A university lab that studies how bats find their way wants a four-wheeled rover that maps greenhouses and gardens by sonar, with one ultrasonic speaker as mouth and two microphones as ears. Other labs have asked too, so count on ten a year, each built to order for one customer. It drives half a metre, stops, listens ahead and 60° to each side within 5 s, and drives on. The sonar must also aim 40° up and down, stay level when the ground leans 20°, sit 450 to 650 mm above ground with the ears at least 80 mm apart, and take another 0.3 kg of sensors. A camera, a small laser scanner and a satellite antenna ride along to check the map.

They supply the sound gear: amplifier 272 x 190 x 52 mm, 2.7 kg; speaker 62 mm across; microphones 34 mm; USB converter 127 x 89 x 36 mm. Their charger is for 25.6 V lithium iron phosphate packs, and they need 3 hours at an average 140 W. Keep it within 950 mm long, 550 wide and 900 high at any aim, and under 45 kg so two people can lift it. It should do 3 km/h, clear 60 mm stones, climb and hold on 15°, and turn on the spot between beds. Dry weather only. People will grab it: 100 N sideways at the antenna's support, 100 N sideways on whatever carries the sonar, 150 N down on the rear top. One stop button must kill all motion but leave the computer logging.

We're a sheet-metal and machining shop and buy in our printing. There's no money for moulds or press dies, and one fitter builds each rover with hand tools. Aim for under 9,000 euros in materials and bought parts.

## Design

Two demands pull against each other. The sonar has to be light to aim and exact in its heading, while the base under it has to scrub round on soil with a heavy battery aboard. I estimate 37 kg complete and size the drives for 40.

**Turning between the beds**

Steered front wheels are the first thought. A 260 x 78 mm tyre turned 30° sweeps 198 mm across, so within 550 mm two of them leave 155 mm of body between them, too little for front motors, which need 262 mm end to end. Steered wheels also can't turn the rover on the spot, so I fix all four wheels and steer by driving the sides at different speeds.

That decides the torque. At a friction of 0.7 each wheel grips with 0.7 x 98 = 69 N. With 360 mm between axles and 374 mm between wheel centres, the driving share is 69 x 180/260 = 48 N, which on a 130 mm radius is 6.2 N m. A 24 V, 80 W gearmotor with a 49:1 planetary box gives 8 N m at 78 rpm, or 1.06 m/s. A 15° slope asks 40 x 9.81 x 0.26 x 0.13 / 4 = 3.3 N m a wheel, and the 0.3 N m brake behind the gearbox holds 14.7.

One larger motor a side with a chain would save two motors, but it needs 12.4 N m, a tensioner and a chain run past the battery. Four equal cartridges suit one fitter better. Each bolts in from outside with four M6 screws. Its 15 mm axle runs in two 6202 bearings, 19 mm between centres. A tyre's side force of 69 N puts 69 x 130 / 19 = 470 N on them, and the 98 N it carries up to 173 more, against a static rating of about 3.7 kN. The motor's hexagon shaft only turns the axle and carries no wheel load.

**A body as wide as two motors**

Each motor reaches 131 mm inward, so a 272 mm tub leaves 10 mm between opposite motors. The battery, 25.6 V and 20 Ah, stands low between the axles, with the electronics on a tray above it that lifts out through the hatch.

At ten a year the body is laser-cut, bent and welded 5052, 3 mm for the tub, its end walls and the gimbal's well, and mostly 2 mm elsewhere. Steel of equal thickness would add about 13 kg and pass the 45 kg limit; at two thirds of the thickness it would still use up most of the margin. Clinched nuts go wherever the fitter can't hold a loose one, and holes that must line up across bends and welds are 5.5 mm for M4.

The amplifier could lie flat ahead of the nose, but would then reach 190 mm out and make the rover 919 mm long, close to the limit. Standing across the nose it sticks out 52 mm. Computer, router and stop button go on a shelf behind the tail.

**Aiming the ears**

The whole rover could turn to each heading. That means 240° of skidding at every half metre, which digs up the bed and spoils the heading that the map depends on, and it gives no tilt. So the head gets three axes of its own, with the pan motor over the front axle.

Geared servos would be small, but they bring backlash and noise next to the ears. If the head is balanced, a motor can drive it directly. Swinging some 4.9 kg at a radius of about 0.15 m up to 90°/s in 0.3 s takes 0.11 x 5.2 = 0.57 N m; a frameless 50 x 14 mm motor gives 0.42 rated and 1.2 peak. An extra 0.3 kg centred 50 mm from an axis adds 0.15 N m until the head is rebalanced.

Balance therefore has to be adjustable. The post slides on the pan arm, the crossbar on two 20 mm rods, the carriage on two 15 mm tubes and the head plate in a dovetail. Levers lock all but the dovetail, which has a screw.

The price decides two things here. One joint module, a turned housing with a 6804 and a 6803 bearing, serves all three axes. Slack cable loops cross the joints where a slip ring would otherwise go. Pan is then limited to ±90°, with rubber-sleeved pins as end stops at 100°; roll stops at 31° and tilt at 50°.

The links are milled from 6061, with most inside corners for a 9 mm cutter, and pocketed for weight and wiring. The sonar box, its face and some small covers are printed in PA12, since their shapes follow the bought units and no mould is allowed.

**Hands and branches**

The antenna stands on a 25 x 1.5 mm tube above the left rear wheel. With 100 N at its top, the tube carries 100 x 274 mm over 614 mm³, or 45 MPa, where it leaves its foot. The foot is screwed through the deck's skirt and the tub into a 6 mm plate, which sees about 50 MPa between its nut holes. The rover's weight resists tipping with about 68 N m. On a 448 mm tube the push would make 72 about the ground and lift the wheels, so the tube is 298 mm long and the push makes 100 x 0.574 = 57 N m.

A push of 100 N on the sonar carriage twists the pan arm by 100 x 271 mm, about 73 MPa in the open section at its pocket. It also puts 100 x 290 / 30 = 970 N on the pan joint's rear bearing, against a static rating of about 1.3 kN. This is the weakest place I find in the head.

**Leads, stop and assembly**

Speaker, microphone and USB leads share one 12 mm hose, plugged into the head with a 15-pole connector. A rubber-lined steel clip holds its foot to the amplifier's end, which must have metal for an M5 thread 10 mm deep. The regulator board's 12 V and 5 V plugs are of different families, so they can't be swapped. The stop button breaks the coils of the drive contactor and of the gimbal's relay, and leaves the computer on.

The tub is welded and coated first. Then come the four drives, battery, electronics tray, decks, mast and wheels. The gimbal is built outward from its foot, and the cradle, made aside, is dowelled into the yoke. The sonar box then slides into its carriage, and the head is balanced. For service the hood comes off with seven screws, and each drive comes out sideways.

**Against the brief**

- Length: met, about 900 mm at worst, with the camera tilted up and swung forward. Width: met, 452 mm over the tyres and about 510 at worst, with the camera swung out to the right and the hose bowed out to the left. Height: met, 705 mm with the head level and about 751 at worst, with it rolled 25°.
- Mass: met by estimate at 37 kg; to be weighed.
- Clearance: met, 73 mm under the strap screws. Speed: met, 3.8 km/h. Slope and turning on the spot: met by the sums above.
- Sonar height: met, 544 mm. Ears: met, 100 mm apart. Aim: met on level ground, ±90° pan, ±45° tilt, ±25° roll; missed where the ground leans 20° along the aim, if the 40° counts there too, as only 25° of tilt is left on one side. Whether the lab needs it there is a question to put to it, as the tilt would then have to reach 60°.
- Three headings in 5 s: the swings out and back take (60 + 120 + 60) / 90 + 3 x 0.3 = 3.6 s by calculation, which leaves 1.4 s for listening; to be tested, because the hose's drag is unknown.
- Extra 0.3 kg on the head: met, if its centre lies within 50 mm of the tilt and roll axes. Its bracket screws up under the front of the head plate into two spare M4 threads, 72 mm apart, so that nobody has to drill a finished part.
- Three hours: met for the main pack, 512 Wh / 140 W = 3.7 h. The gimbal's own 23 Wh pack allows it 7.7 W over 3 hours, and the main pack, once it feeds the gimbal too, 31 W; its draw is to be tested.
- Their charger: met for the main pack if it gives no more than the charge socket's 7 A, which the lab has to confirm; missed for the gimbal's 14.4 V pack, which needs a charger of its own. A converter fed from the main pack must replace that pack, as 512 / 3 - 140 = 31 W is left for it; its size for the motors' peaks, and the drag of its lead in the pan loop, have to be worked out.
- 100 N on the mast: tube and plate hold by hand sums, at 45 and 50 MPa against yields of about 240 and 160. The plate ends 5 mm short of the walls beside it and welding softens the sheet, so the joint is to be tested. The rover itself starts to tip at 68 / 0.574 = 118 N, above the target. The antenna's tip stands 61 mm lower than the tops of the head's rods, so how well it sees the sky past the head is to be tested.
- 100 N on the head: to be tested, for the pan bearing and the end stops. The push makes 7.8 N m about the pan axis, more than the motor holds, so the head swings to its stop first. The rover tips at 68 / 0.646 = 105 N, too close to call on an estimated mass; if weighing doesn't bear it out, the wheels must stand further apart.
- 150 N on the rear: to be tested. The shelf levers over the tail wall and pulls about 550 N on the two skirt screws 25 mm ahead of it when pushed at the router's middle, and 1,090 N at the lid's rear edge, where the test must push.
- Stop button: met by the circuit for all seven drives. The head has no brakes and coasts to rest, and the cooling fan and the laser scanner run on. The lab must say whether that counts as motion; if so, the head needs brakes and those two a supply that the button cuts.
- Price: not costed, so the 9,000 euros isn't shown until the parts list is priced. Bent sheet, the shared joint module, the slack loops and the absence of moulds serve it.
- One fitter with hand tools: not shown for the clinched nuts, dowels and axles, which are pressed in; a hand press that reaches into the tub has to be found.

I accept a vented body that mustn't see rain. Cut sheet edges need breaking by hand, and so does a sliver of about 0.2 mm on the pan arm.

Open points, not yet in the model that follows:

- The gimbal's converter, without which their charger doesn't serve the whole rover, holds up its release.
- So do the lab's answers on tilt, as the end stops stand at 50°, on its charger's current and on what the stop button must halt.

design.py (build123d, millimetres) builds the pieces and their assembly, and ends with product, the parts list, where each made piece names the folder of its shop programs. Part 1 of 4:

FILE: design.py
"""Robat: a skid-steer rover that carries a bat-like sonar head in a three-axis gimbal. It faces -y; its own left is +x."""

import math

from build123d import *


def at(origin, axis=(0, 0, 1), across=None):
    """A place whose z runs along axis. Screws bear on its origin, and holes run down from it."""
    return Location(Plane(origin=origin, x_dir=across, z_dir=axis))


def circle_of(radius, count, z=0, start=0):
    return [Rot(0, 0, start + 360 * k / count) * Pos(radius, 0, z) for k in range(count)]


def each(frames, places):
    return [frame * place for frame in frames for place in places]


def behind(places, grip):
    """The far face of what the screws pass through, where their nuts stand."""
    return [place * Pos(0, 0, -grip) * FLIP for place in places]


def tan(degrees):
    return math.tan(math.radians(degrees))


SIDES = (-1, 1)
FLIP = Rot(180, 0, 0)
UP = (Align.CENTER, Align.CENTER, Align.MIN)
DOWN = (Align.CENTER, Align.CENTER, Align.MAX)

# Threads and their holes, ISO 261 coarse and ISO 273
PITCH = {2.5: 0.45, 3: 0.5, 4: 0.7, 5: 0.8, 6: 1, 8: 1.25}
CLEAR = {2.5: 2.9, 3: 3.4, 4: 4.5, 5: 5.5, 6: 6.6, 8: 9}
THREAD_L = {2.5: 6, 3: 8, 4: 9.5}  # of blind holes
WIDE_M3, WIDE_M4 = 3.6, 5.5  # far apart in a print; across bends and welds
CLINCH = {3: (4.2, 6.3, 1.5), 4: (5.4, 7.9, 2), 5: (6.4, 8.7, 2), 6: (8.7, 11, 4)}  # hole, body, height
SLIP = 0.04  # off the shaft, on pilots and clamp seats
BOND = 0.05  # play for adhesive
BEARING_PLAY = 0.025  # thin gimbal bearings are bonded or slide
KEY_PRESS, SEAT_PRESS = 0.012, 0.01  # keyway P9; the axle's ground bearing seat, k6
TUBE_PLAY = 0.1  # drawn tube strays 0.08
COVER_PLAY = 0.3  # a side, where one bent piece straddles another
CUTTER_R = 4.5  # inside corners of milled links
SLIT = 2
EAR_T = 3  # mounting ears of bought units

# Body: vented and without seals, for dry weather
PLATE, PLATE_R = 3, 4
SHEET, SHEET_R = 2, 3
TUB_X, FLOOR_Z, DECK_Z = 136, 75, 302
DECK_X, FENDER_X, INNER_X = TUB_X + COVER_PLAY + SHEET, TUB_X + SHEET, TUB_X - PLATE
FLOOR_FRONT, FLOOR_REAR = -215, 225
NOSE_Y, NOSE_KNEE, NOSE_LEAN, NOSE_TOP = -258, 130, 6, 279
TAIL_Y, TAIL_KNEE = 275, 140
KINK_Y, DECK_FALL = -100, 6.5  # the front deck falls from here
TUB_DROP = 6  # the tub's edge stays under the deck's bend
SKIRT_NOSE, SKIRT_KINK, SKIRT_TAIL, SKIRT_SHELF = 196, 234, 252, 282  # lower edge of the side band
SHELF_Y = 440
HATCH_X = 116
WELL_X, WELL_REAR, WELL_Z = 58, -60, 266
CROSS_FRONT, CROSS_REAR, CROSS_FLANGE = -84, 146, 42
CROSS_TOP = WELL_Z - PLATE
BAY_Y = (CROSS_FRONT + CROSS_REAR) / 2
VENT_X, VENT_W, VENT_L, VENT_Y = (87, 114), 18, 130, -74
CROSS_LEADS_X, CROSS_LEADS_Z = 112, 228
GROMMET_HOLE, WELL_HOLE_D = 20, 32  # USB-A plugs pass the well's grommet
HOOD_FOOT, HOOD_RIDGE, HOOD_REAR = -84, -25, 284
HOOD_RAMP, HOOD_RISE, HOOD_LEAN, HOOD_X = 13, 6, 25, 136
HOOD_TAB, HOOD_SCREW_Y = 25, 17  # the electronics tray lifts out between the tabs
CASE_X, CASE_FRONT, CASE_REAR, CASE_H = 134, 288, 432, 76
LID_X, LID_REAR, LID_Z, LID_H = CASE_X + COVER_PLAY + SHEET, 456, 404, 46

NOSE = Pos(0, NOSE_Y, NOSE_KNEE) * Rot(90 + NOSE_LEAN, 0, 0)  # y runs up the nose, z out of it
TAIL = Pos(0, TAIL_Y, 0) * Rot(-90, 0, 180)
FRONT_DECK = Pos(0, KINK_Y, DECK_Z) * Rot(DECK_FALL, 0, 0)
RAMP = Pos(0, HOOD_FOOT, DECK_Z) * Rot(HOOD_RAMP, 0, 0)  # underside of the hood's front facet
RIDGE_Z = DECK_Z + (HOOD_RIDGE - HOOD_FOOT) * tan(HOOD_RAMP) + SHEET / math.cos(math.radians(HOOD_RAMP))
ROOF = Pos(0, HOOD_RIDGE, RIDGE_Z) * Rot(HOOD_RISE, 0, 0)
ROOF_L = (HOOD_REAR - HOOD_RIDGE) / math.cos(math.radians(HOOD_RISE))

# Wheel drives; z runs outward from the tub's side. All but tyre, rim and hub
TYRE_D, TYRE_W, TREAD_BLOCKS, TREAD_DEPTH = 260, 78, 36, 2.5
BEAD_D, RIM_W, RIM_D, RIM_T, RIM_HOLE = 100, 55, 130, 1.5, 53  # 4 inch two-part rim
VALVE_Z, VALVE_HOLE = 14, 9
WHEELBASE, TRACK = 360, 374
AXLE_Z, WHEEL_MID = TYRE_D / 2, TRACK / 2 - TUB_X
AXLE_D, COLLAR_D, AXLE_START, HEX_AF, HEX_DEEP = 15, 20, 8.5, 8, 12
AXLE_BEARING = (15, 21.4, 35, 11)  # 6202: bore, inner ring, outside, width
BEARING_Z, SPACER_L, SPACER_BORE = 12, 8, 30
COLLAR_Z = BEARING_Z + 2 * AXLE_BEARING[3] + SPACER_L
FLANGE_D, FLANGE_Z, BARREL_D, BARREL_END = 93, 11, 46, 53
MOTOR_PLATE_T, SPIGOT_D, SPIGOT_Z = 4, 60, 7
GEARBOX_D, GEARBOX_L, MOTOR_L, BRAKE_D, BRAKE_L, ENCODER_L = 56, 54, 44, 46, 25, 8
MOTOR_BOSS, MOTOR_PCD, MOTOR_THREAD, MOTOR_SINK = 32, 44, 10, 11.3
M12_D, M12_THREAD, M12_PLUG_L = 12, 7, 36  # M12 x 1 connectors, IEC 61076-2
HUB_D, HUB_T, HUB_BOSS, HUB_SEAT, HUB_END = 86, 6, 32, 54.5, 76
HUB_FACE = WHEEL_MID + RIM_T
KEY_W, KEY_L, KEY_DEEP, KEY_HUB, KEY_Z = 5, 16, 3, 2.3, 65  # DIN 6885 A
AXLE_THREAD = 15
SHAFT_GROOVE = (14.3, BEARING_Z - 1.2, BEARING_Z - 0.1)  # DIN 471: diameter, from, to
BORE_GROOVE = (37, COLLAR_Z + 0.1, COLLAR_Z + 1.7)  # DIN 472

DRIVES = [at((side * TUB_X, end * WHEELBASE / 2, AXLE_Z), (side, 0, 0), (0, 1, 0)) for side in SIDES for end in SIDES]
WHEELS = ["right front wheel", "right rear wheel", "left front wheel", "left rear wheel"]
MOTORS = [at(drive.position, Plane(drive).z_dir, (0, 0, 1)) for drive in DRIVES]  # sockets up
POWER_SOCKET, ENCODER_SOCKET = (at((GEARBOX_D / 2 + 1, 0, -GEARBOX_L - along), (1, 0, 0)) for along in (10, 32))
HOUSING_SCREWS = circle_of(39, 4, FLANGE_Z, 45)
MOTOR_SCREWS = circle_of(MOTOR_PCD / 2, 4, SPIGOT_Z, 45)
WHEEL_BOLTS = circle_of(35, 4, HUB_FACE + HUB_T, 45)
AXLE_BEARINGS = [Pos(0, 0, BEARING_Z), Pos(0, 0, COLLAR_Z - AXLE_BEARING[3])]
VALVE = at((BEAD_D / 2, 0, VALVE_Z), (1, 0, 0))
KEY = at((AXLE_D / 2 - KEY_DEEP, 0, KEY_Z), (1, 0, 0), (0, 0, 1))

# Gimbal joint; its output face is z = 0, and the motor lies below. Inside
JOINT_D, SEAT_D, JOINT_COLLAR, JOINT_L, CAP_D, CAP_END = 66, 60, 8, 36, 49, 51
FRONT_BEARING, REAR_BEARING = (20, 23.8, 32, 7), (17, 19.9, 26, 5)  # 6804, 6803
LIP, FRONT_WALL, BELL_START, BELL_END, BELL_BOSS, CAP_FLANGE = 2, 9, 33, 39, 44, 41
WAVE_WASHER = (21.4, 25.6, 0.4, 1.4)  # bore, outside, strip, working height; 2.15 free. Its 120 N bear the gimbal's 48 N and keep both bearings on their shoulders
BELL_FLOOR = BELL_START + REAR_BEARING[3] + WAVE_WASHER[3]
STATOR_D, STATOR_BORE, STACK, STACK_Z, WINDING, AIR_GAP, ROTOR_BORE = 50, 35, 14, -28, 4, 0.6, 26
SHAFT_D, SHAFT_OUT, SHAFT_END, LINK_GAP, LINK_WEB = 20, 6, 41, 2, 8
MAGNET_D, MAGNET_H, ENCODER_D, BOARD_T = 6, 3, 38, 1.6
CAP_WALL, LEAD_D, OUTLET_D, WELL_D = 1.5, 4.8, 7, 21
RING_W, LUG_W, LUG_R, LUG_SCREW_R = 26, 18, 44, 39
# Buffered pins in the output face end pan at 100, roll at 31 and tilt at 50 degrees each way
END_STOP_R, END_PIN_D, END_PIN_L, END_PIN_DEEP, BUFFER_D = 21, 5, 14, 6, 8
PAN_END, TILT_PIN_ANGLE, END_GROOVE_W, END_GROOVE_DEEP = 100, 115, 9, 7

LINK_SCREWS = circle_of(6, 3, SHAFT_OUT + LINK_WEB)
SEAT_MOUTH, SEAT_WELL = Pos(0, 0, LINK_GAP) * FLIP, Pos(0, 0, SHAFT_OUT + LINK_WEB)
CAP_SCREWS = [place * FLIP for place in circle_of(27.5, 4, -CAP_FLANGE, 45)]
ENCODER_SCREWS = [place * FLIP for place in circle_of(15.5, 2, -BELL_BOSS - BOARD_T, 90)]
LEAD_HOLE = Pos(21.5, 0, -BELL_START)
CAP_OUTLET = at((CAP_D / 2, 0, -45), (1, 0, 0))
END_PIN_HOLES = [Rot(0, 0, turn) * Pos(0, END_STOP_R) for turn in (0, -TILT_PIN_ANGLE, TILT_PIN_ANGLE)]

# Gimbal links
PAN_X, PAN_Y, PAN_Z, PAN_POSE = -14, -180, 362, -15
HEAD_AHEAD, HEAD_Z = 78, 584  # the post is slid back until the pan axis balances, and is tall enough for the lens to pass the scanner there
ROLL_TRIM = 13  # the yoke sits off centre to balance the tilt motor
PLATE_TRIM = 6  # the head plate is slid back until the head balances
FOOT_W, FOOT_L, FOOT_MID, RISER_H, FOOT_T = 96, 82, (-PAN_X, 3), 44, 8
ARM_W, ARM_H, ARM_L, ARM_STOP_THREAD = 28, 22, 165, 9
RISER_GROOVE, POCKET_FLOOR, ARM_POCKET_Y, YOKE_POCKET_X = (12, 16), 5, 68, 70
SCANNER_D, SCANNER_BASE, SCANNER_WINDOW, SCANNER_TOP = 52, 5, 24, 33
POST_W, POST_FOOT_W, POST_TOE, POST_THREAD, POST_POCKET = 38, 46, 16, 13.5, (30, 120, 20)
ROLL_FACE, TILT_FACE = 180, 128  # from the crossing of roll and tilt; from the yoke's middle
YOKE_H, YOKE_T, YOKE_CORNER, YOKE_KNEE, YOKE_LAP, LAP_T = 28, 16, 128, 92, (44, 80), 12
EYE_X = TILT_FACE + JOINT_COLLAR
YOKE_X = EYE_X + RING_W
IDLER_D, IDLER_W = 46, 21
IDLER_FLOAT = 1.5  # the idler bearing slides in its eye and takes up the crossbar's length
DOWEL_D, DOWEL_L, DOWEL_SLIP = 4, 20, 4.02  # pressed in the eyes, a slip fit in the bridge
ROD_X, ROD_D, ROD_FOOT, ROD_TOP, TUBE_WALL = 112, 20, 18, 116, 1.5
TILT_HUB_W, TILT_HUB_TOP = 28, 42
BAR_Z, BAR_Y, BAR_D, BAR_SOCKET = 62, 22, 15, 15
CLAMP_H, CLAMP_BACK, CLAMP_LUG, CLAMP_WALL = 22, 16, 26, 2
JAW_HINGE, JAW_RELIEF = 1.5, 5  # the carriage's lower jaw bends at this wall
GROOVE_W, GROOVE_DEEP, YOKE_POCKET_W, KEEPER_SQUEEZE = 7, 9.5, 10, 1.15  # the yoke's cable way
CARRIAGE_W, CARRIAGE_FRONT, CARRIAGE_REAR, CARRIAGE_H, JAW_W = 78, -46, 34, 24, 18
JAW_ROOT = -BAR_Y + BAR_D / 2 + JAW_HINGE + JAW_RELIEF
HEAD_PLATE_W, HEAD_PLATE_T, HEAD_PLATE_FRONT, HEAD_WINDOW_Y = 88, 12, -68, -47
PLATE_RIBS, PLATE_RIB_W, PLATE_RIB_DEEP = (-30, -24, -18), 3, 1
# The head plate slides fore and aft in a 60 degree dovetail; its screw bears in a notch, whose ends keep it from sliding out
DOVETAIL_X, DOVETAIL_ANGLE, DOVETAIL_PLAY, LAND_H, TONGUE_H, RAIL_H = 32, 60, 0.15, 0.5, 7, 6.5
RAIL_FRONT, RAIL_LIP = JAW_ROOT + 1, RAIL_H - LAND_H
NOTCH_X, NOTCH_Y, NOTCH_W, NOTCH_L, NOTCH_DEEP = 30, 10, 12, 32, 4
IMU_BOX, IMU_Y = (78, 46, 21), 11

PAN_FOOT = Pos(PAN_X, PAN_Y, WELL_Z)
PAN = Pos(PAN_X, PAN_Y, PAN_Z) * Rot(0, 0, PAN_POSE)
CROSSING = PAN * Pos(0, -HEAD_AHEAD, HEAD_Z - PAN_Z)
HEAD = CROSSING * Pos(ROLL_TRIM, 0, 0)
POST = CROSSING * Pos(0, ROLL_FACE + JOINT_COLLAR + RING_W, 0) * Rot(90, 0, 0)  # y up, z forward from its rear face
ARM_DROP = HEAD_Z - PAN_Z - LINK_GAP - ARM_H / 2
BAR = HEAD * Pos(0, 0, BAR_Z)
ROLL_SEAT = at((-ROLL_TRIM, ROLL_FACE, 0), (0, -1, 0), (0, 0, -1))
TILT_SEAT = at((TILT_FACE - ROD_X, 0, 0), (-1, 0, 0), (0, 0, 1))
TILT_HUBS = [HEAD * Rot(0, 0, turn) * Pos(ROD_X, 0, 0) for turn in (180, 0)]
ROD_CLAMPS = [BAR * Rot(0, turn, 0) * Pos(ROD_X, 0, 0) for turn in (180, 0)]
JOINTS = [Pos(PAN_X, PAN_Y, PAN_Z), HEAD * ROLL_SEAT * Rot(0, 0, 90), HEAD * at((-TILT_FACE, 0, 0), (1, 0, 0), (0, 1, 0))]
SHAFTS = [PAN, HEAD * ROLL_SEAT, TILT_HUBS[0] * TILT_SEAT]
END_STOPS = each(JOINTS[:2], END_PIN_HOLES[:1]) + each(JOINTS[2:], END_PIN_HOLES[1:])
IDLER = TILT_HUBS[1] * TILT_SEAT
TILT_EYE = HEAD * at((-YOKE_X, 0, 0), (1, 0, 0), (0, 0, 1))  # y forward, z inward
IDLER_EYE = HEAD * at((EYE_X, 0, 0), (1, 0, 0), (0, 0, 1))  # y forward, z outward
PAN_CLAMP = PAN_FOOT * Pos(0, 0, RISER_H)
PAN_CLAMP_H = PAN_Z - JOINT_COLLAR - WELL_Z - RISER_H

RING_SCREW = at((LUG_W / 2, LUG_SCREW_R, RING_W / 2), (1, 0, 0))
PAN_RING_SCREW = Pos(0, 0, PAN_CLAMP_H) * Rot(0, 180, 0) * RING_SCREW
SCANNER = Pos(0, 0, LINK_GAP + ARM_H - SCANNER_BASE)  # let into the arm, so that the lens passes over it at both end stops
SCANNER_SCREWS = [Pos(0, end * 29, SCANNER_BASE) for end in SIDES]
ARM_STOP = Pos(0, ARM_L - 5, LINK_GAP + ARM_H)  # keeps the loosened post on the arm
FOOT_SCREWS = [Pos(FOOT_MID[0] + a * (FOOT_W / 2 - 8), FOOT_MID[1] + b * (FOOT_L / 2 - 8), FOOT_T) for a in SIDES for b in SIDES]
POST_LEVER = at((-POST_FOOT_W / 2, -ARM_DROP - ARM_H / 2 - POST_TOE / 2, RING_W / 2), (-1, 0, 0), (0, 1, 0))
POCKET_Y, POST_OUTLET_D = -105, 13
COVER_SCREWS = [Pos(0, POCKET_Y + end * (POST_POCKET[1] / 2 + 5), RING_W + SHEET) for end in SIDES]
GIMBAL_CONTROLLER = Pos(0, POCKET_Y + 20, RING_W - POST_POCKET[2])
GIMBAL_CONTROLLER_SCREWS = [Pos(0, end * 25, EAR_T) for end in SIDES]
GIMBAL_RELAY = Pos(0, POCKET_Y - 50, RING_W - POST_POCKET[2])
RELAY_SCREWS = [Pos(side * 10.5, 0, EAR_T) for side in SIDES]
GIMBAL_PACK = Pos(0, POCKET_Y + 5, 0) * Rot(0, 180, 0)
PACK_SCREWS = [Pos(0, end * 48, EAR_T) for end in SIDES]
POST_OUTLETS = [at((side * POST_W / 2, POCKET_Y - 30, 16), (side, 0, 0)) for side in SIDES]
BRIDGE_SCREWS = each([ROLL_SEAT * Pos(0, 0, LINK_GAP + YOKE_T - SHAFT_OUT - LINK_WEB)], LINK_SCREWS)
LAP_SCREWS = [at((side * YOKE_X, y, 0), (side, 0, 0)) for side in SIDES for y in (YOKE_LAP[0] + 9, YOKE_LAP[1] - 8)]
LAP_DOWELS = [at((side * YOKE_X, y, 8), (side, 0, 0)) for side in SIDES for y in (YOKE_LAP[0] + 6, YOKE_LAP[1] - 6)]
GROOVE_X, GROOVE_Y = LAP_T / 2 - YOKE_X, ROLL_FACE - LINK_GAP - YOKE_T / 2
GROOVE_PATH = [Vector(GROOVE_X, YOKE_LAP[0] + 6), Vector(GROOVE_X, YOKE_KNEE - 3), Vector(4.5 - YOKE_CORNER, GROOVE_Y), Vector(-100, GROOVE_Y)]
KEEPERS = [Pos(0, 0, -YOKE_H / 2) * at(spot, across=heading) for spot, heading in (
    ((GROOVE_X, 72, 0), (0, 1, 0)), ((GROOVE_PATH[1] + GROOVE_PATH[2]) / 2, GROOVE_PATH[2] - GROOVE_PATH[1]), ((-52, GROOVE_Y, 0), (0, 1, 0)))]
ROD_LEVER = at((CLAMP_LUG - 5.5, -LUG_W / 2, 0), (0, -1, 0), (0, 0, 1))
ROD_MOUTHS = [turn * Pos(0, 0, CLAMP_H / 2) for turn in (Location(), FLIP)]
BAR_SOCKETS = [at((-CLAMP_BACK, end * BAR_Y, 0), (-1, 0, 0)) for end in SIDES]
CARRIAGE_BORES = [at((CARRIAGE_W / 2, end * BAR_Y, 0), (1, 0, 0)) for end in SIDES]
JAW_GROOVE = Pos(0, JAW_ROOT - JAW_RELIEF / 2, 2.5)
CARRIAGE_LEVERS = [Pos(side * (CARRIAGE_W - JAW_W) / 2, CARRIAGE_FRONT + 8, CARRIAGE_H / 2) * Rot(0, 0, -90) for side in SIDES]
PLATE_SCREW = at((CARRIAGE_W / 2, NOTCH_Y + PLATE_TRIM, -CARRIAGE_H / 2 - 2.5), (1, 0, 0))
IMU_SCREWS = [Pos(side * 10, IMU_Y, CARRIAGE_H / 2 + BOARD_T) for side in SIDES]
IMU_OUTLET = at((-IMU_BOX[0] / 2 - 2, IMU_Y + 11, CARRIAGE_H / 2 + 10), (-1, 0, 0))
IMU_LID_SCREWS = [Pos(side * 33, IMU_Y, CARRIAGE_H / 2 + IMU_BOX[2] + SHEET) for side in SIDES]

# Sonar head
BOX_W, BOX_TOP, BOX_BOTTOM, BOX_FRONT, BOX_REAR, BOX_WALL, BOX_R = 160, 22, -84, -12, 46, 3, 8
BOX_MID, BOX_H = (BOX_TOP + BOX_BOTTOM) / 2, BOX_TOP - BOX_BOTTOM
NECK_Z, BOX_SEAMS, TIE_SPAN, TIE_W = 44, (-2, 10), 30, 3.6
EAR_SPACING, EAR_BLOCK, SONAR_Z = 100, (46, 56, 25), -34
MIC_D, MIC_BARREL, MIC_L, SLEEVE_L = 34, 30, 44, 24
SPEAKER_D, SPEAKER_T, SPEAKER_SEAT, SPEAKER_MAGNET = 62, 4, 17, 42
CAMERA_W, LENS_D, LENS_L = 30, 52, 58
C_MOUNT, C_PITCH = 25.4, 0.794  # C mount, 1-32 UN
INSERT_D, INSERT_L = 4, 6
UNC_D, UNC_PITCH, UNC_CLEAR, UNC_SINK, UNC_INSERT = 6.35, 1.27, 6.8, 12, (8, 10)  # 1/4-20 camera thread, ISO 1222

SONAR = BAR * Pos(0, PLATE_TRIM, -CARRIAGE_H / 2 - HEAD_PLATE_T - NECK_Z)
FACE = Pos(0, BOX_FRONT - BOX_WALL, 0) * Rot(90, 0, 0)  # y up, z forward
SPEAKER = FACE * Pos(0, SONAR_Z, SPEAKER_SEAT)
EARS = [FACE * Pos(side * EAR_SPACING / 2, SONAR_Z, EAR_BLOCK[2]) for side in SIDES]
CAMERA = Pos(60, -14, -108) * Rot(90, 0, 0)
CONVERTER_BOX = (127, 89, 36)
CONVERTER = Pos(-6, BOX_REAR - BOX_WALL, BOX_MID) * Rot(90, 0, 0)
CONVERTER_PORT = at((CONVERTER_BOX[0] / 2, 26, 18), (1, 0, 0), (0, -1, 0))
BOX_TIES = [at((side * BOX_W / 2, 10, -34), (side, 0, 0), (0, 1, 0)) for side in SIDES]
FACE_SCREWS = [FACE * Pos(a * (BOX_W / 2 - 7), BOX_MID + b * (BOX_H / 2 - 7), 0) for a in SIDES for b in SIDES]
SPEAKER_SCREWS = circle_of(26.5, 3, SPEAKER_T - 1, 90)
CONVERTER_SCREWS = [Pos(side * 45, 0, -BOX_WALL) * FLIP for side in SIDES]
HEAD_SCREWS = [Pos(side * 20, (BOX_FRONT + BOX_REAR) / 2, NECK_Z + 5) for side in SIDES]
BRACKET_SCREWS = [Pos(x, 4, BOX_BOTTOM - 3) * FLIP for x in (12, 28)]
CAMERA_SCREWS = [at((-CAMERA_W / 2 - 4, end * 8, -18), (-1, 0, 0)) for end in SIDES]

# The hose and its SP21 connector
HOSE_D, HOSE_SOCKET_D, HOSE_SOCKET_IN, HOSE_PLUG_END = 12, 21, 9, 42
HOSE_INLET = at((BOX_W / 2, 14, -56), (1, 0, 0))
# Its foot hangs in a rubber-lined P-clip, screwed to the amplifier's end
CLIP_W, CLIP_T, CLIP_BEND, CLIP_GAP, CLIP_LEG = 12, 0.8, 1.5, 0.2, 19.5
CLIP_HOLE, CLIP_HOLE_X, CLIP_THREAD, CLIP_Y, CLIP_Z = 5.3, 13.5, 10, 42, 19
LINER_W, LINER_T, LINER_LIP, LINER_RUN, LINER_ARC = 14.4, 1.5, 0.8, 5.9, 289
CLIP_AXIS = HOSE_D / 2 + LINER_T + CLIP_T

# Equipment on the body
AMP_W, AMP_H, AMP_T, AMP_FLAT = 272, 190, 52, 196
ROUTER_BOX, AERIAL_PITCH, AERIAL_L = (200, 136, 28), 78, 182
MAST_D, MAST_FOOT_H, MAST_L, MAST_OFF, MAST_FLANGE, MAST_LUG = 25, 24, 298, 16, 8, 29
MAST_HEEL, DOUBLER = 26, (116, 112, 6)  # the foot's flange runs down the skirt, with a plate behind it
GPS_AHEAD, GPS_RISE, GPS_D, GPS_L, HOLDER_L, HOLDER_BOSS = 24, 18, 20, 52, 44, 33
RADIO_POST_D, RADIO_POST_L = 10, 66
REGULATOR_COVER = (56, 46, 62)
BATTERY_BOX, PAD_T, STRAP_W, STRAP_FOOT = (195, 131, 156), 3, 30, 25  # U1 case
POLE_H, LUG_T, LUG_L, FUSE_L, LUG_TURN = 6, 1.5, 26, 36, 25  # M6 terminals
BATTERY_PLAY, FOAM_T, FOAM_SET = 1.5, 8, 5.5  # the straps press through foam
TRAY_X, TRAY_FRONT, TRAY_REAR, STANDOFF_L = 110, -58, 256, 10
CONTROLLER_BOARD, REGULATOR_BOARD = (90, 70), (46, 36)
PANEL_D, PANEL_HOLE, SOCKET_D = 22, 22.3, 16  # IEC 60947-5-1 panel hole, GX16 socket

AMP = NOSE * Pos(0, 102, 0)
HOSE_CLIP = AMP * Pos(AMP_W / 2 + CLIP_AXIS, CLIP_Y, CLIP_Z - LINER_W / 2)
CLIP_FOOT = at((AMP_W / 2, CLIP_Y, CLIP_Z), (1, 0, 0), (0, 1, 0))
ROUTER = Pos(-22, 366, LID_Z)
AERIALS = [ROUTER * Pos(k * AERIAL_PITCH, -ROUTER_BOX[1] / 2, 13) * Rot(0, lean, 0) for k, lean in ((-1, 1), (0, 4), (1, 0))]
MAST = Pos(DECK_X + MAST_OFF, 205, 276)
MAST_DOUBLER = at((INNER_X - DOUBLER[2], (CROSS_REAR + TAIL_Y - PLATE) / 2, DECK_Z - TUB_DROP - DOUBLER[1] / 2), (1, 0, 0), (0, 1, 0))
MAST_TOP = MAST * Pos(0, 0, MAST_L)
RADIO_POST, RECEIVER = Pos(-30, 442, LID_Z), Pos(92, 436, LID_Z)
BATTERY_TRAY = Pos(0, BAY_Y, FLOOR_Z + PLATE)
BATTERY = BATTERY_TRAY * Pos(0, 0, SHEET + PAD_T)
TERMINALS = [Pos(side * 72, 0, BATTERY_BOX[2] + POLE_H) * Rot(0, 0, 90 - side * (90 - LUG_TURN)) for side in SIDES]  # plus, minus
STRAPS = [Pos(0, end * 40, SHEET) for end in SIDES]
COMPUTER = Pos(-62, 358, DECK_Z + SHEET)
STOP = at((70, CASE_REAR, 332), (0, 1, 0), (0, 0, 1))
FAN, MAIN_SWITCH, CHARGE_SOCKET = TAIL * Pos(0, 205), TAIL * Pos(80, 215), TAIL * Pos(-80, 215)
CONTROLLER = Pos(0, 12, CROSS_TOP + STANDOFF_L)
REGULATOR = Pos(0, -244, WELL_Z)
MOTOR_DRIVERS = [Pos(side * 80, 12, WELL_Z) * Rot(0, 0, 90 - 90 * side) for side in SIDES]
DC_CONVERTERS = [Pos(side * 72, 200, WELL_Z) for side in SIDES]
FUSE_BLOCK = Pos(0, 202, WELL_Z)
BASE_IMU, CONTACTOR, USB_HUB = (Pos(x, 90, WELL_Z) * Rot(0, 0, 90) for x in (-68, 0, 68))
EARS_OF = {"driver": 43, "converter": 43, "contactor": 22, "fuses": 46, "imu": 20, "hub": 30}  # half the pitch of each unit's two screws

AMP_SCREWS = [Pos(side * 118, y, 6) for side in SIDES for y in (-70, 25)]
CLIP_SCREW = CLIP_FOOT * Pos(CLIP_HOLE_X, 0)
SKIRT_SCREWS = [at((side * DECK_X, y, 268), (side, 0, 0)) for side in SIDES for y in (-70, 90, 250)]
FENDER_SCREWS = [at((side * FENDER_X, y, z), (side, 0, 0)) for side in SIDES for y, z in ((-125, 268), (-245, 254))]
HOOD_FRONT_SCREWS = [RAMP * Pos(side * x, HOOD_SCREW_Y, SHEET) for side in SIDES for x in (74, 104)]
HOOD_REAR_SCREWS = [ROOF * Pos(x, ROOF_L - HOOD_SCREW_Y, 0) for x in (-85, 0, 85)]
HOOD_SCREWS = HOOD_FRONT_SCREWS + HOOD_REAR_SCREWS
CASE_SCREWS = [Pos(x, y, DECK_Z + SHEET) for x in (12, 112) for y in (CASE_FRONT + 20, CASE_REAR - 20)]
LID_SCREWS = [at((side * LID_X, y, LID_Z - LID_H + 9), (side, 0, 0)) for side in SIDES for y in (CASE_FRONT + 22, CASE_REAR - 22)]
TRAY_SCREWS = [Pos(side * 95, BAY_Y + end * 81, WELL_Z) for end in SIDES for side in SIDES]
STRAP_SCREWS = [Pos(side * (BATTERY_BOX[0] / 2 + 19), 0, -SHEET - PLATE) * FLIP for side in SIDES]
FAN_SCREWS = [Pos(a * 25, b * 25) for a in SIDES for b in SIDES]
MAST_SCREWS = [at((MAST_FLANGE - MAST_OFF, end * 25, z), (1, 0, 0)) for z in (11, 8 - MAST_HEEL) for end in SIDES]
MAST_PINCH = at((23, -LUG_W / 2, MAST_FOOT_H / 2), (0, -1, 0))
HOLDER_SCREW = at((HOLDER_BOSS / 2, 0, -HOLDER_L / 2), (1, 0, 0))
COMPUTER_SCREWS = [Pos(side * 47.5, 0, -2 * SHEET) * FLIP for side in SIDES]
ROUTER_SCREWS = [Pos(side * 60, 0, -SHEET) * FLIP for side in SIDES]
UNDER_LID = Pos(0, 0, -SHEET) * FLIP
CONTROLLER_HOLES = [Pos(a * (CONTROLLER_BOARD[0] / 2 - 4.5), b * (CONTROLLER_BOARD[1] / 2 - 4.5)) for a in SIDES for b in SIDES]
REGULATOR_HOLES = [Pos(side * (REGULATOR_BOARD[0] / 2 - 4.5), 0) for side in SIDES]
STANDOFFS = each([CONTROLLER * Pos(0, 0, -STANDOFF_L)], CONTROLLER_HOLES) + each([REGULATOR * Pos(0, 0, -PLATE)], REGULATOR_HOLES)
REGULATOR_SCREWS = [Pos(side * (REGULATOR_COVER[0] / 2 + 7), 0, EAR_T) for side in SIDES]
UNIT_SCREWS = [place * Pos(0, end * EARS_OF[kind], EAR_T) for kind, places in dict(
    driver=MOTOR_DRIVERS, converter=DC_CONVERTERS, contactor=[CONTACTOR], fuses=[FUSE_BLOCK], imu=[BASE_IMU], hub=[USB_HUB]).items() for place in places for end in SIDES]
CROSS_WALLS = [Pos(0, BAY_Y, 0) * Rot(0, 0, turn) * Pos(0, -BAY_Y, 0) for turn in (0, 180)]
CROSS_GROMMETS = [at((side * CROSS_LEADS_X, CROSS_FRONT, CROSS_LEADS_Z), (0, -1, 0)) for side in SIDES]
DECK_GROMMET, CASE_GROMMET = at((45, HOOD_REAR - 2 * SHEET, 326), (0, -1, 0)), at((45, CASE_FRONT, 326), (0, -1, 0))
LID_GROMMET, NETWORK_GROMMET = Pos(104, 330, LID_Z), at((16, CASE_REAR, 332), (0, 1, 0))
GROMMETS = [*each(CROSS_WALLS, CROSS_GROMMETS), DECK_GROMMET, CASE_GROMMET, LID_GROMMET, NETWORK_GROMMET]
WELL_HOLE = Pos(25, -112, WELL_Z)


# Features

def outline(corners, plane=Plane.XY):
    """A sketch through corners (u, v), or (u, v, radius) where rounded."""
    with BuildSketch(plane) as sketch:
        with BuildLine():
            Polyline(*[corner[:2] for corner in corners], close=True)
        make_face()
        for u, v, radius in (corner for corner in corners if len(corner) == 3):
            fillet(sketch.vertices().sort_by_distance((u, v, 0))[0], radius)
    return sketch.sketch


def both_sides(half):
    return [*half, *[(-corner[0], *corner[1:]) for corner in reversed(half)]]


def turned(profile):
    revolve(outline(profile, Plane.XZ), Axis.Z)


def holes(places, d, depth, start=0):
    with Locations(*[place * Pos(0, 0, -start) for place in places]):
        Cylinder(d / 2, depth, align=DOWN, mode=Mode.SUBTRACT)


def tapped(places, d, depth, start=0):
    """Blind threads, drilled three pitches deeper."""
    holes(places, d, depth, start)
    holes(places, d - PITCH[d], depth + 3 * PITCH[d], start)


def counterbores(places, d, depth):
    holes(places, d, depth, -depth)


def seats(places, d, depth):
    """Bores with a lead-in."""
    holes(places, d, depth)
    with Locations(*places):
        Cone(d / 2 - 0.1, d / 2 + 0.4, 0.5, align=DOWN, mode=Mode.SUBTRACT)


def shaft_seat(place, thickness):
    """Where a link sits on a joint's shaft: pilot with lead-in, three screws and the well for their heads."""
    seats([place * SEAT_MOUTH], SHAFT_D, SHAFT_OUT - LINK_GAP)
    holes(each([place], LINK_SCREWS), CLEAR[4], LINK_WEB)
    counterbores([place * SEAT_WELL], WELL_D, thickness)


def pinch(place, near, far):
    """A screw across a slit: clear on the near side, tapped through the far one."""
    holes([place], CLEAR[4], near)
    holes([place], 4, far, near)


def ring_with_lug(stem=()):
    """The outline of a clamp ring for a joint housing, its lug toward +y."""
    with BuildSketch() as ring:
        Circle(JOINT_D / 2)
        with Locations((0, LUG_R / 2)):
            RectangleRounded(LUG_W, LUG_R, 1)
        if stem:
            add(outline(stem))
        fillet([v for v in ring.vertices() if abs(math.hypot(v.X, v.Y) - JOINT_D / 2) < 0.01 and abs(v.Y) > 1], CUTTER_R)
    return ring.sketch


def ring_bore(height, screw):
    holes([Pos(0, 0, height)], SEAT_D, height)
    with Locations((0, LUG_R)):
        Box(SLIT, LUG_R, height, align=UP, mode=Mode.SUBTRACT)
    pinch(screw, LUG_W / 2, LUG_W / 2)


def block(size, radius, z=0, centre=(0, 0), mode=Mode.ADD, plane=Plane.XY):
    with BuildSketch(plane.offset(z)) as sketch:
        with Locations(centre):
            RectangleRounded(size[0], size[1], radius)
    extrude(sketch.sketch, size[2], mode=mode)


def panel(*corners):
    return Face(Wire.make_polygon(corners))


def point(place, x=0, y=0, z=0):
    return (place * Pos(x, y, z)).position


def folded(t, r, outward, base, *flanges):
    """Sheet metal: a base panel and flanges (parent's number, corners), all given on the outer face with sharp edges.
    A flange's first two corners lie on its bend, which gets the inside radius r, and reliefs where the parent runs on."""
    faces, normals, bends = [panel(*base)], [Vector(outward)], []
    for parent, corners in flanges:
        a, b, c = (Vector(corner) for corner in corners[:3])
        along, normal = (b - a).normalized(), normals[parent]
        on = along.cross(normal)
        on = -on if faces[parent].is_inside((a + b) / 2 + on) else on
        leg = (c - a - along * (c - a).dot(along)).normalized()
        angle, convex = on.get_angle(leg), leg.dot(normal) < 0
        setback = (r + t * convex) * tan(angle / 2)
        p, q = a - on * setback, b - on * setback
        for end, way in ((p, -along), (q, along)):
            if faces[parent].is_inside(end + way * (r + t + 1) + on * setback / 2):
                faces[parent] -= panel(end - on * t, end - on * t + way * t, end + on * (setback + t) + way * t, end + on * (setback + t))
            else:
                faces[parent] -= panel(end, end + way * (r + t + 1), end + way * (r + t + 1) + on * (setback + t), end + on * (setback + t))
        faces[parent] -= panel(p, q, b + on, a + on)
        slants = [edge * setback / edge.dot(leg) for edge in (Vector(corners[-1]) - a, c - b)]
        faces.append(panel(*[end + (slant if abs(slant.dot(along)) > 1 else leg * setback) for end, slant in zip((a, b), slants)], *corners[2:]))
        axis = Axis(p + normal * (-r - t if convex else r), on.cross(leg))
        normals.append(normal.rotate(Axis((0, 0, 0), axis.direction), angle))
        bends.append(Solid.revolve(panel(p, q, q - normal * t, p - normal * t), angle, axis))
    add([*(Solid.extrude(face.face(), normal * -t) for face, normal in zip(faces, normals)), *bends])


def folded_box(x, front, rear, z, height):
    """A panel at z with four walls; height is negative for a lid."""
    base = [Vector(-x, front, z), Vector(x, front, z), Vector(x, rear, z), Vector(-x, rear, z)]
    up, relief, walls = Vector(0, 0, math.copysign(1, height)), SHEET + SHEET_R + 0.5, []
    for k, (a, b) in enumerate(zip(base, base[1:] + base[:1])):
        along, gap = (b - a).normalized(), (0.5, SHEET + 0.4)[k % 2]
        edge = [(relief, 0), (relief, relief + 1), (gap, relief + 1), (gap, abs(height))]
        left, right = ([end + way * s + up * h for s, h in edge] for end, way in ((a, along), (b, -along)))
        walls.append((0, [left[0], *right, *left[:0:-1]]))
    folded(SHEET, SHEET_R, -up, base, *walls)


def nose_y(z):
    return NOSE_Y - (z - NOSE_KNEE) * tan(NOSE_LEAN)


def front_deck_z(y):
    return DECK_Z - (KINK_Y - y) * tan(DECK_FALL)


def end_wall(top, knee, floor_y):
    """Nose or tail: an upper panel, and an apron that ends on the floor's edge with its corners cut for the tub's bends."""
    top, knee, toe = Vector(0, *top), Vector(0, *knee), Vector(0, floor_y, FLOOR_Z)
    rise, x = (knee - toe).normalized(), Vector(1, 0, 0)
    toe += rise * PLATE * rise.Z
    outward = (top - knee).cross(x).normalized() * math.copysign(1, floor_y)
    apron = [knee + x * INNER_X, toe + rise * 10 + x * INNER_X, toe + x * (INNER_X - 8)]
    folded(PLATE, PLATE_R, outward, [top - x * INNER_X, top + x * INNER_X, knee + x * INNER_X, knee - x * INNER_X],
           (0, [knee - x * INNER_X, *both_sides([tuple(p) for p in apron])[:-1]]))


# Body

def make_tub():
    nose_z = front_deck_z(nose_y(NOSE_TOP)) - TUB_DROP
    side = [(FLOOR_FRONT, FLOOR_Z), (FLOOR_REAR, FLOOR_Z), (TAIL_Y, TAIL_KNEE), (TAIL_Y, DECK_Z - TUB_DROP),
            (KINK_Y, DECK_Z - TUB_DROP), (nose_y(nose_z), nose_z), (NOSE_Y, NOSE_KNEE)]
    with BuildPart() as tub:
        folded(PLATE, PLATE_R, (0, 0, -1), both_sides([(TUB_X, FLOOR_FRONT, FLOOR_Z), (TUB_X, FLOOR_REAR, FLOOR_Z)]),
               *[(0, [(s * TUB_X, y, z) for y, z in side]) for s in SIDES])
        holes(DRIVES, GEARBOX_D + 1, PLATE)
        for motor in MOTORS:  # the motor's sockets pass here
            block((20, M12_D + 4, -PLATE), 3, centre=(GEARBOX_D / 2, 0), mode=Mode.SUBTRACT, plane=Plane(motor))
        holes(each(DRIVES, HOUSING_SCREWS), CLINCH[6][0], PLATE, FLANGE_Z)
        holes(SKIRT_SCREWS + FENDER_SCREWS, CLINCH[4][0], PLATE + COVER_PLAY, SHEET)
        holes(each([MAST], MAST_SCREWS), CLEAR[6], 20)
        holes(each(each([BATTERY_TRAY], STRAPS), STRAP_SCREWS), WIDE_M4, PLATE)
        holes([Pos(0, y, FLOOR_Z + PLATE) for y in (FLOOR_FRONT + 20, CROSS_FRONT + 20, FLOOR_REAR - 20)], 6, PLATE)  # a drain in each bay
    return tub.part


def make_nose_wall():
    with BuildPart() as wall:
        end_wall((nose_y(NOSE_TOP), NOSE_TOP), (NOSE_Y, NOSE_KNEE), FLOOR_FRONT)
        holes(each([AMP], AMP_SCREWS), CLINCH[4][0], 12)
    return wall.part


def make_tail_wall():
    with BuildPart() as wall:
        end_wall((TAIL_Y, DECK_Z - SHEET), (TAIL_Y, TAIL_KNEE), FLOOR_REAR)
        holes([MAIN_SWITCH], PANEL_HOLE, PLATE)
        holes([CHARGE_SOCKET], SOCKET_D + 0.3, PLATE)
        holes(each([FAN], FAN_SCREWS), CLEAR[4], PLATE)
        with BuildSketch(Plane(FAN)):  # air outlet
            for row in range(-3, 4):
                with Locations((0, 8 * row)):
                    SlotOverall(round(2 * math.sqrt(28**2 - (8 * row) ** 2)), 5)
        extrude(amount=-PLATE, mode=Mode.SUBTRACT)
    return wall.part


def make_cross_wall():
    low = FLOOR_Z + PLATE
    with BuildPart() as wall:
        folded(SHEET, SHEET_R, (0, -1, 0), both_sides([(INNER_X - 8, CROSS_FRONT, low), (INNER_X, CROSS_FRONT, low + 8), (INNER_X, CROSS_FRONT, CROSS_TOP - 10), (TRAY_X, CROSS_FRONT, CROSS_TOP - 10), (TRAY_X, CROSS_FRONT, CROSS_TOP)]),
               (0, [(x, y, CROSS_TOP) for x, y in ((-TRAY_X, CROSS_FRONT), (TRAY_X, CROSS_FRONT), (TRAY_X, CROSS_FRONT + CROSS_FLANGE), (-TRAY_X, CROSS_FRONT + CROSS_FLANGE))]))
        holes(TRAY_SCREWS[:2], CLINCH[4][0], SHEET, PLATE)
        holes(CROSS_GROMMETS, GROMMET_HOLE, SHEET)
        holes([at((x, CROSS_FRONT, 190), (0, -1, 0)) for x in (-60, 0, 60)], 40, SHEET)  # cooling air
    return wall.part


def make_gimbal_well():
    inner = PLATE / math.cos(math.radians(NOSE_LEAN))
    front, top, relief = nose_y(CROSS_TOP) + inner, DECK_Z - SHEET, PLATE + PLATE_R + 0.5
    tip = nose_y(NOSE_TOP) + inner
    side = [(front, CROSS_TOP), (WELL_REAR - relief, CROSS_TOP), (WELL_REAR - relief, top), (KINK_Y, top), (tip, front_deck_z(tip) - SHEET), (tip, NOSE_TOP)]
    rear = [(WELL_X - relief, CROSS_TOP), (WELL_X - relief, CROSS_TOP + relief + 1), (WELL_X, CROSS_TOP + relief + 1), (WELL_X, top)]
    rear = both_sides([(x, WELL_REAR, z) for x, z in rear])
    with BuildPart() as well:
        folded(PLATE, PLATE_R, (0, 0, -1), both_sides([(WELL_X, front, CROSS_TOP), (WELL_X, WELL_REAR, CROSS_TOP)]),
               *[(0, [(s * WELL_X, y, z) for y, z in side]) for s in SIDES], (0, rear[-1:] + rear[:-1]))
        holes(each([PAN_FOOT], FOOT_SCREWS), CLINCH[5][0], PLATE, FOOT_T)
        holes(each([REGULATOR], REGULATOR_HOLES), CLINCH[3][0], PLATE)
        holes(each([REGULATOR], REGULATOR_SCREWS), CLINCH[3][0], PLATE, EAR_T)
        holes([WELL_HOLE], WELL_HOLE_D, PLATE)
    return well.part


def make_main_deck():
    wall_y, wall_x = HOOD_REAR - SHEET, 102
    wall_z = RIDGE_Z + (wall_y - HOOD_RIDGE) * tan(HOOD_RISE) - SHEET / math.cos(math.radians(HOOD_RISE))
    top = [(HATCH_X, wall_y), (HATCH_X, HOOD_FOOT), (WELL_X - PLATE, HOOD_FOOT), (WELL_X - PLATE, KINK_Y), (DECK_X, KINK_Y), (DECK_X, SHELF_Y)]
    skirt = [(KINK_Y, DECK_Z), (SHELF_Y, DECK_Z), (SHELF_Y, SKIRT_SHELF), (TAIL_Y + 15, SKIRT_SHELF - 6), (TAIL_Y - 10, SKIRT_TAIL), (KINK_Y, SKIRT_KINK)]
    with BuildPart() as deck:
        folded(SHEET, SHEET_R, (0, 0, 1), both_sides([(x, y, DECK_Z) for x, y in top]),
               (0, [(-wall_x, wall_y, DECK_Z), (wall_x, wall_y, DECK_Z), (wall_x, wall_y, wall_z), (-wall_x, wall_y, wall_z)]),  # closes the hood's rear
               (1, [(-wall_x, wall_y, wall_z), (wall_x, wall_y, wall_z), *[point(ROOF, x, ROOF_L - HOOD_TAB, -SHEET) for x in (wall_x, -wall_x)]]),
               *[(0, [point(RAMP, s * x, y) for x, y in ((66, 0), (112, 0), (112, HOOD_TAB), (66, HOOD_TAB))]) for s in SIDES],  # tabs for the hood's front screws
               *[(0, [(s * DECK_X, y, z) for y, z in skirt]) for s in SIDES])
        holes(SKIRT_SCREWS, WIDE_M4, SHEET)
        holes(HOOD_SCREWS + CASE_SCREWS, CLINCH[4][0], SHEET, SHEET)
        holes(each([MAST], MAST_SCREWS), CLEAR[6], 20)
        holes(each([COMPUTER], COMPUTER_SCREWS), CLEAR[3], SHEET)
        holes([DECK_GROMMET], GROMMET_HOLE, SHEET)
    return deck.part


def make_left_front_deck():
    rear, front = -0.5, -175
    a, b = point(FRONT_DECK, FENDER_X, rear), point(FRONT_DECK, FENDER_X, front)
    with BuildPart() as deck:
        folded(SHEET, SHEET_R, Plane(FRONT_DECK).z_dir, [a, b, *[point(FRONT_DECK, WELL_X - PLATE, y) for y in (front, rear)]],
               (0, [a, b, (FENDER_X, nose_y(SKIRT_NOSE), SKIRT_NOSE), (FENDER_X, a.Y, SKIRT_KINK)]))
        holes(FENDER_SCREWS[2:], WIDE_M4, SHEET)
        for x in VENT_X:
            block((VENT_W, VENT_L, -SHEET), 3, centre=(x, VENT_Y), mode=Mode.SUBTRACT, plane=Plane(FRONT_DECK))
    return deck.part


def make_right_front_deck():
    return mirror(make_left_front_deck(), Plane.YZ)


def make_filter_mat():
    with BuildPart() as mat:
        block((VENT_X[1] - VENT_X[0] + VENT_W + 14, VENT_L + 14, -5), 4)
    return mat.part


def make_hood():
    def edge(y, z, inset=0):
        return (HOOD_X - (z - DECK_Z) * tan(HOOD_LEAN) - inset, y, z)

    rear_z, hem = point(ROOF, 0, ROOF_L).Z, DECK_Z + 1
    toe, notch, tip = (point(RAMP, 0, y, SHEET) for y in (0.5, 26, 22))
    side = [edge(HOOD_RIDGE, RIDGE_Z), edge(HOOD_REAR, rear_z), edge(HOOD_REAR, hem), edge(tip.Y, hem), edge(tip.Y, tip.Z - SHEET)]
    ramp = both_sides([edge(HOOD_RIDGE, RIDGE_Z, 4), edge(toe.Y, toe.Z, 3), (WELL_X - PLATE, toe.Y, toe.Z), (WELL_X - 12, notch.Y, notch.Z)])
    with BuildPart() as hood:
        folded(SHEET, SHEET_R, Plane(ROOF).z_dir, both_sides(side[:2]), (0, ramp[-1:] + ramp[:-1]),
               *[(0, [(s * x, y, z) for x, y, z in [tuple(Vector(side[0]) + (Vector(side[1]) - Vector(side[0])).normalized() * 2), *side[1:]]]) for s in SIDES])
        holes(HOOD_SCREWS, WIDE_M4, SHEET)
    return hood.part


def make_rear_case():
    with BuildPart() as case:
        folded_box(CASE_X, CASE_FRONT, CASE_REAR, DECK_Z, CASE_H)
        holes(CASE_SCREWS, CLEAR[4], SHEET)
        holes(each([COMPUTER], COMPUTER_SCREWS), CLEAR[3], SHEET, SHEET)
        holes(LID_SCREWS, CLINCH[4][0], SHEET + COVER_PLAY, SHEET)
        holes([STOP], PANEL_HOLE, SHEET)
        holes([CASE_GROMMET, NETWORK_GROMMET], GROMMET_HOLE, SHEET)
        with BuildSketch(Plane.YZ):  # the computer's air
            with Locations(((CASE_FRONT + CASE_REAR) / 2, DECK_Z + 33)):
                with GridLocations(10, 0, 8, 1):
                    SlotOverall(30, 4, rotation=90)
        extrude(amount=CASE_X, both=True, mode=Mode.SUBTRACT)
    return case.part


def make_rear_lid():
    with BuildPart() as lid:
        folded_box(LID_X, CASE_FRONT - SHEET - 1, LID_REAR, LID_Z, -LID_H)
        holes(LID_SCREWS, WIDE_M4, SHEET)
        holes([LID_GROMMET], GROMMET_HOLE, SHEET)
        holes([*each([ROUTER], ROUTER_SCREWS), RADIO_POST * UNDER_LID, RECEIVER * UNDER_LID], CLEAR[4], SHEET)
    return lid.part


def make_battery_tray():
    x, y = BATTERY_BOX[0] / 2 + 29, BATTERY_BOX[1] / 2 + SHEET + BATTERY_PLAY
    with BuildPart() as tray:
        folded(SHEET, SHEET_R, (0, 0, -1), both_sides([(x, -y, 0), (x, y, 0)]), *[(0, [(-x, s * y, 0), (x, s * y, 0), (x, s * y, 24), (-x, s * y, 24)]) for s in SIDES])
        holes(each(STRAPS, STRAP_SCREWS), WIDE_M4, SHEET, PLATE)
    return tray.part


def make_battery_pad():
    with BuildPart() as pad:
        block((BATTERY_BOX[0] - 10, BATTERY_BOX[1] - 10, PAD_T), 5)
    return pad.part

def make_battery_strap():
    x, y, top = BATTERY_BOX[0] / 2 + SHEET + BATTERY_PLAY, STRAP_W / 2, PAD_T + BATTERY_BOX[2] + FOAM_SET + SHEET
    with BuildPart() as strap:
        folded(SHEET, SHEET_R, (0, 0, 1), both_sides([(x, -y, top), (x, y, top)]),
               *[(0, [(s * x, -y, top), (s * x, y, top), (s * x, y, SHEET), (s * x, -y, SHEET)]) for s in SIDES],
               *[(leg, [(s * x, -y, SHEET), (s * x, y, SHEET), (s * (x + STRAP_FOOT), y, SHEET), (s * (x + STRAP_FOOT), -y, SHEET)]) for leg, s in enumerate(SIDES, 1)])
        holes(STRAP_SCREWS, CLINCH[4][0], SHEET, SHEET + PLATE)
    return strap.part


def make_strap_pad():
    with BuildPart() as pad:
        block((BATTERY_BOX[0] - 15, STRAP_W, FOAM_T), 3)
    return pad.part


def make_electronics_tray():
    with BuildPart() as tray:
        block((2 * TRAY_X, TRAY_REAR - TRAY_FRONT, PLATE), 6, CROSS_TOP, (0, (TRAY_FRONT + TRAY_REAR) / 2))
        holes(TRAY_SCREWS, WIDE_M4, PLATE)
        holes(UNIT_SCREWS, CLINCH[3][0], PLATE, EAR_T)
        counterbores(STANDOFFS[:4], CLINCH[3][0], PLATE)
    return tray.part


def make_regulator_cover():
    w, l, h = REGULATOR_COVER
    with BuildPart() as cover:
        block(REGULATOR_COVER, 3)
        fillet(cover.edges().group_by(Axis.Z)[-1], 2)
        block((w + 26, 14, EAR_T), 4)
        block((w - 4, l - 4, h - 2), 1, mode=Mode.SUBTRACT)
        holes(REGULATOR_SCREWS, CLEAR[3], EAR_T)
        holes([at((w / 2, 12, 34), (1, 0, 0))], 10, w)  # leads
    return cover.part


# Wheel drives

def circlip_groove(r, d, low, high):
    return [(r, low), (d / 2, low), (d / 2, high), (r, high)]


def make_motor_plate():
    r, spigot, boss = FLANGE_D / 2, (SPIGOT_D - SLIP) / 2, MOTOR_BOSS / 2
    with BuildPart() as plate:
        turned([(boss + 0.4, 0), (r - 0.5, 0), (r, 0.5), (r, MOTOR_PLATE_T), (spigot, MOTOR_PLATE_T), (spigot, SPIGOT_Z - 0.5), (spigot - 0.5, SPIGOT_Z),
                (8, SPIGOT_Z), (8, 3), (boss, 3), (boss, 0.4)])
        holes(HOUSING_SCREWS, CLEAR[6], FLANGE_Z)
        with Locations(*MOTOR_SCREWS):
            CounterSinkHole(CLEAR[5] / 2, MOTOR_SINK / 2, SPIGOT_Z, 90)
    return plate.part


def make_axle_housing():
    r, barrel, bore, pilot = FLANGE_D / 2, BARREL_D / 2, AXLE_BEARING[2] / 2, SPIGOT_D / 2
    with BuildPart() as housing:
        turned([(pilot + 0.4, MOTOR_PLATE_T), (r, MOTOR_PLATE_T), (r, FLANGE_Z - 0.5), (r - 0.5, FLANGE_Z), (barrel, FLANGE_Z, 2), (barrel, BARREL_END - 0.5),
                (barrel - 0.5, BARREL_END), (bore + 0.5, BARREL_END), (bore, BARREL_END - 1),
                *circlip_groove(bore, *BORE_GROOVE)[::-1],
                (bore, BEARING_Z), (bore - 2.5, BEARING_Z), (bore - 2.5, SPIGOT_Z + 0.5), (pilot, SPIGOT_Z + 0.5), (pilot, MOTOR_PLATE_T + 0.4)])
        holes(HOUSING_SCREWS, CLEAR[6], FLANGE_Z)
    return housing.part


def make_bearing_spacer():
    with BuildPart() as spacer:
        Cylinder(AXLE_BEARING[2] / 2 - 0.1, SPACER_L, align=UP)
        holes([Pos(0, 0, SPACER_L)], SPACER_BORE, SPACER_L)
    return spacer.part


def make_inner_spacer():
    """Takes the force of pressing the axle in from one inner ring to the other; its collar centres it in the outer spacer until then."""
    bore, r, collar = AXLE_D / 2 + 0.1, COLLAR_D / 2, SPACER_BORE / 2 - 0.4
    with BuildPart() as spacer:
        turned([(bore, 0), (r, 0), (r, SPACER_L / 2 - 1), (collar, SPACER_L / 2 - 1), (collar, SPACER_L / 2 + 1), (r, SPACER_L / 2 + 1), (r, SPACER_L), (bore, SPACER_L)])
    return spacer.part


def make_axle(stock=0):
    """stock: what stays on the bearing seat and the seal's track until they are ground."""
    r, seat, collar, end = (AXLE_D + SEAT_PRESS) / 2 + stock, AXLE_D / 2 - 0.01, COLLAR_D / 2 + stock, HUB_END - 0.5
    with BuildPart() as axle:
        turned([(0, AXLE_START), (seat - 0.5, AXLE_START), (r, AXLE_START + 0.5),
                *circlip_groove(r, *SHAFT_GROOVE),
                (r, COLLAR_Z), (COLLAR_D / 2 - 0.4, COLLAR_Z), (collar, COLLAR_Z + 1), (collar, HUB_SEAT - 1), (COLLAR_D / 2 - 0.4, HUB_SEAT),
                (seat, HUB_SEAT), (seat, end - 0.5), (seat - 0.5, end), (0, end)])
        tapped([Pos(0, 0, end)], 6, AXLE_THREAD)
        holes([Pos(0, 0, AXLE_START) * FLIP], HEX_AF + 0.2, HEX_DEEP + 3)
        with BuildSketch(Plane.XY.offset(AXLE_START)):
            RegularPolygon((HEX_AF + 0.1) / 2, 6, major_radius=False)
        extrude(amount=HEX_DEEP, mode=Mode.SUBTRACT)
        with BuildSketch(Plane(KEY)):
            SlotOverall(KEY_L, KEY_W - KEY_PRESS)
        extrude(amount=KEY_DEEP, mode=Mode.SUBTRACT)
    return axle.part


def make_wheel_hub():
    r, bore, boss, pilot, guard = HUB_D / 2, AXLE_D / 2, HUB_BOSS / 2, RIM_HOLE / 2 - 0.2, BARREL_D / 2 + 1
    low, top = WHEEL_MID - RIM_T, HUB_FACE + HUB_T
    with BuildPart() as hub:
        turned([(guard, low), (pilot - 0.5, low), (pilot, low + 0.5), (pilot, HUB_FACE), (r - 0.5, HUB_FACE), (r, HUB_FACE + 0.5), (r, top - 0.5), (r - 0.5, top),
                (boss, top, 3), (boss, HUB_END - 2), (boss - 2, HUB_END), (bore, HUB_END), (bore, HUB_SEAT + 0.5), (bore + 0.5, HUB_SEAT), (guard, HUB_SEAT)])
        holes(WHEEL_BOLTS, CLEAR[8], HUB_T)
        Box(bore + KEY_HUB, KEY_W, HUB_END, align=(Align.MIN, Align.CENTER, Align.MIN), mode=Mode.SUBTRACT)  # DIN 6885 keyway
    return hub.part


def rim_profile(offset):
    """The rim half's dished side, or with its thickness as offset the tyre's side."""
    well, flange = BEAD_D / 2 - RIM_T + offset, RIM_W / 2 + RIM_T - offset
    return [(RIM_HOLE / 2, RIM_T - offset), (well, RIM_T - offset, 3 + offset), (well, flange, 4.5 - offset), (RIM_D / 2, flange)]


def make_rim_half():
    with BuildPart() as rim:
        turned(rim_profile(0) + rim_profile(RIM_T)[::-1])
        holes(each([Pos(0, 0, -WHEEL_MID)], WHEEL_BOLTS), CLEAR[8], RIM_T, HUB_T)
        holes([VALVE], VALVE_HOLE, 3)
    return rim.part


# Gimbal joints

def make_joint_housing():
    r, seat, stator, bearing = JOINT_D / 2, (SEAT_D - SLIP) / 2, (STATOR_D + BOND) / 2, (FRONT_BEARING[2] + BEARING_PLAY) / 2
    with BuildPart() as housing:
        turned([(bearing - 2, 0), (r - 1, 0), (r, -1), (r, -JOINT_COLLAR), (seat, -JOINT_COLLAR), (seat, 0.4 - JOINT_L), (seat - 0.4, -JOINT_L),
                (stator + 0.3, -JOINT_L), (stator, 0.3 - JOINT_L), (stator, STACK_Z + STACK), (24, STACK_Z + STACK), (24, -FRONT_WALL),
                (bearing + 0.4, -FRONT_WALL), (bearing, 0.4 - FRONT_WALL), (bearing, -LIP), (bearing - 2, -LIP)])
        tapped(CAP_SCREWS, 2.5, THREAD_L[2.5], CAP_FLANGE - JOINT_L)
        seats(END_PIN_HOLES, END_PIN_D, END_PIN_DEEP)
        with Locations(*each(END_PIN_HOLES, [Pos(0, 0, -END_PIN_DEEP)])):
            Cone(0, END_PIN_D / 2, 0.3 * END_PIN_D, align=DOWN, mode=Mode.SUBTRACT)  # the drill's point
    return housing.part
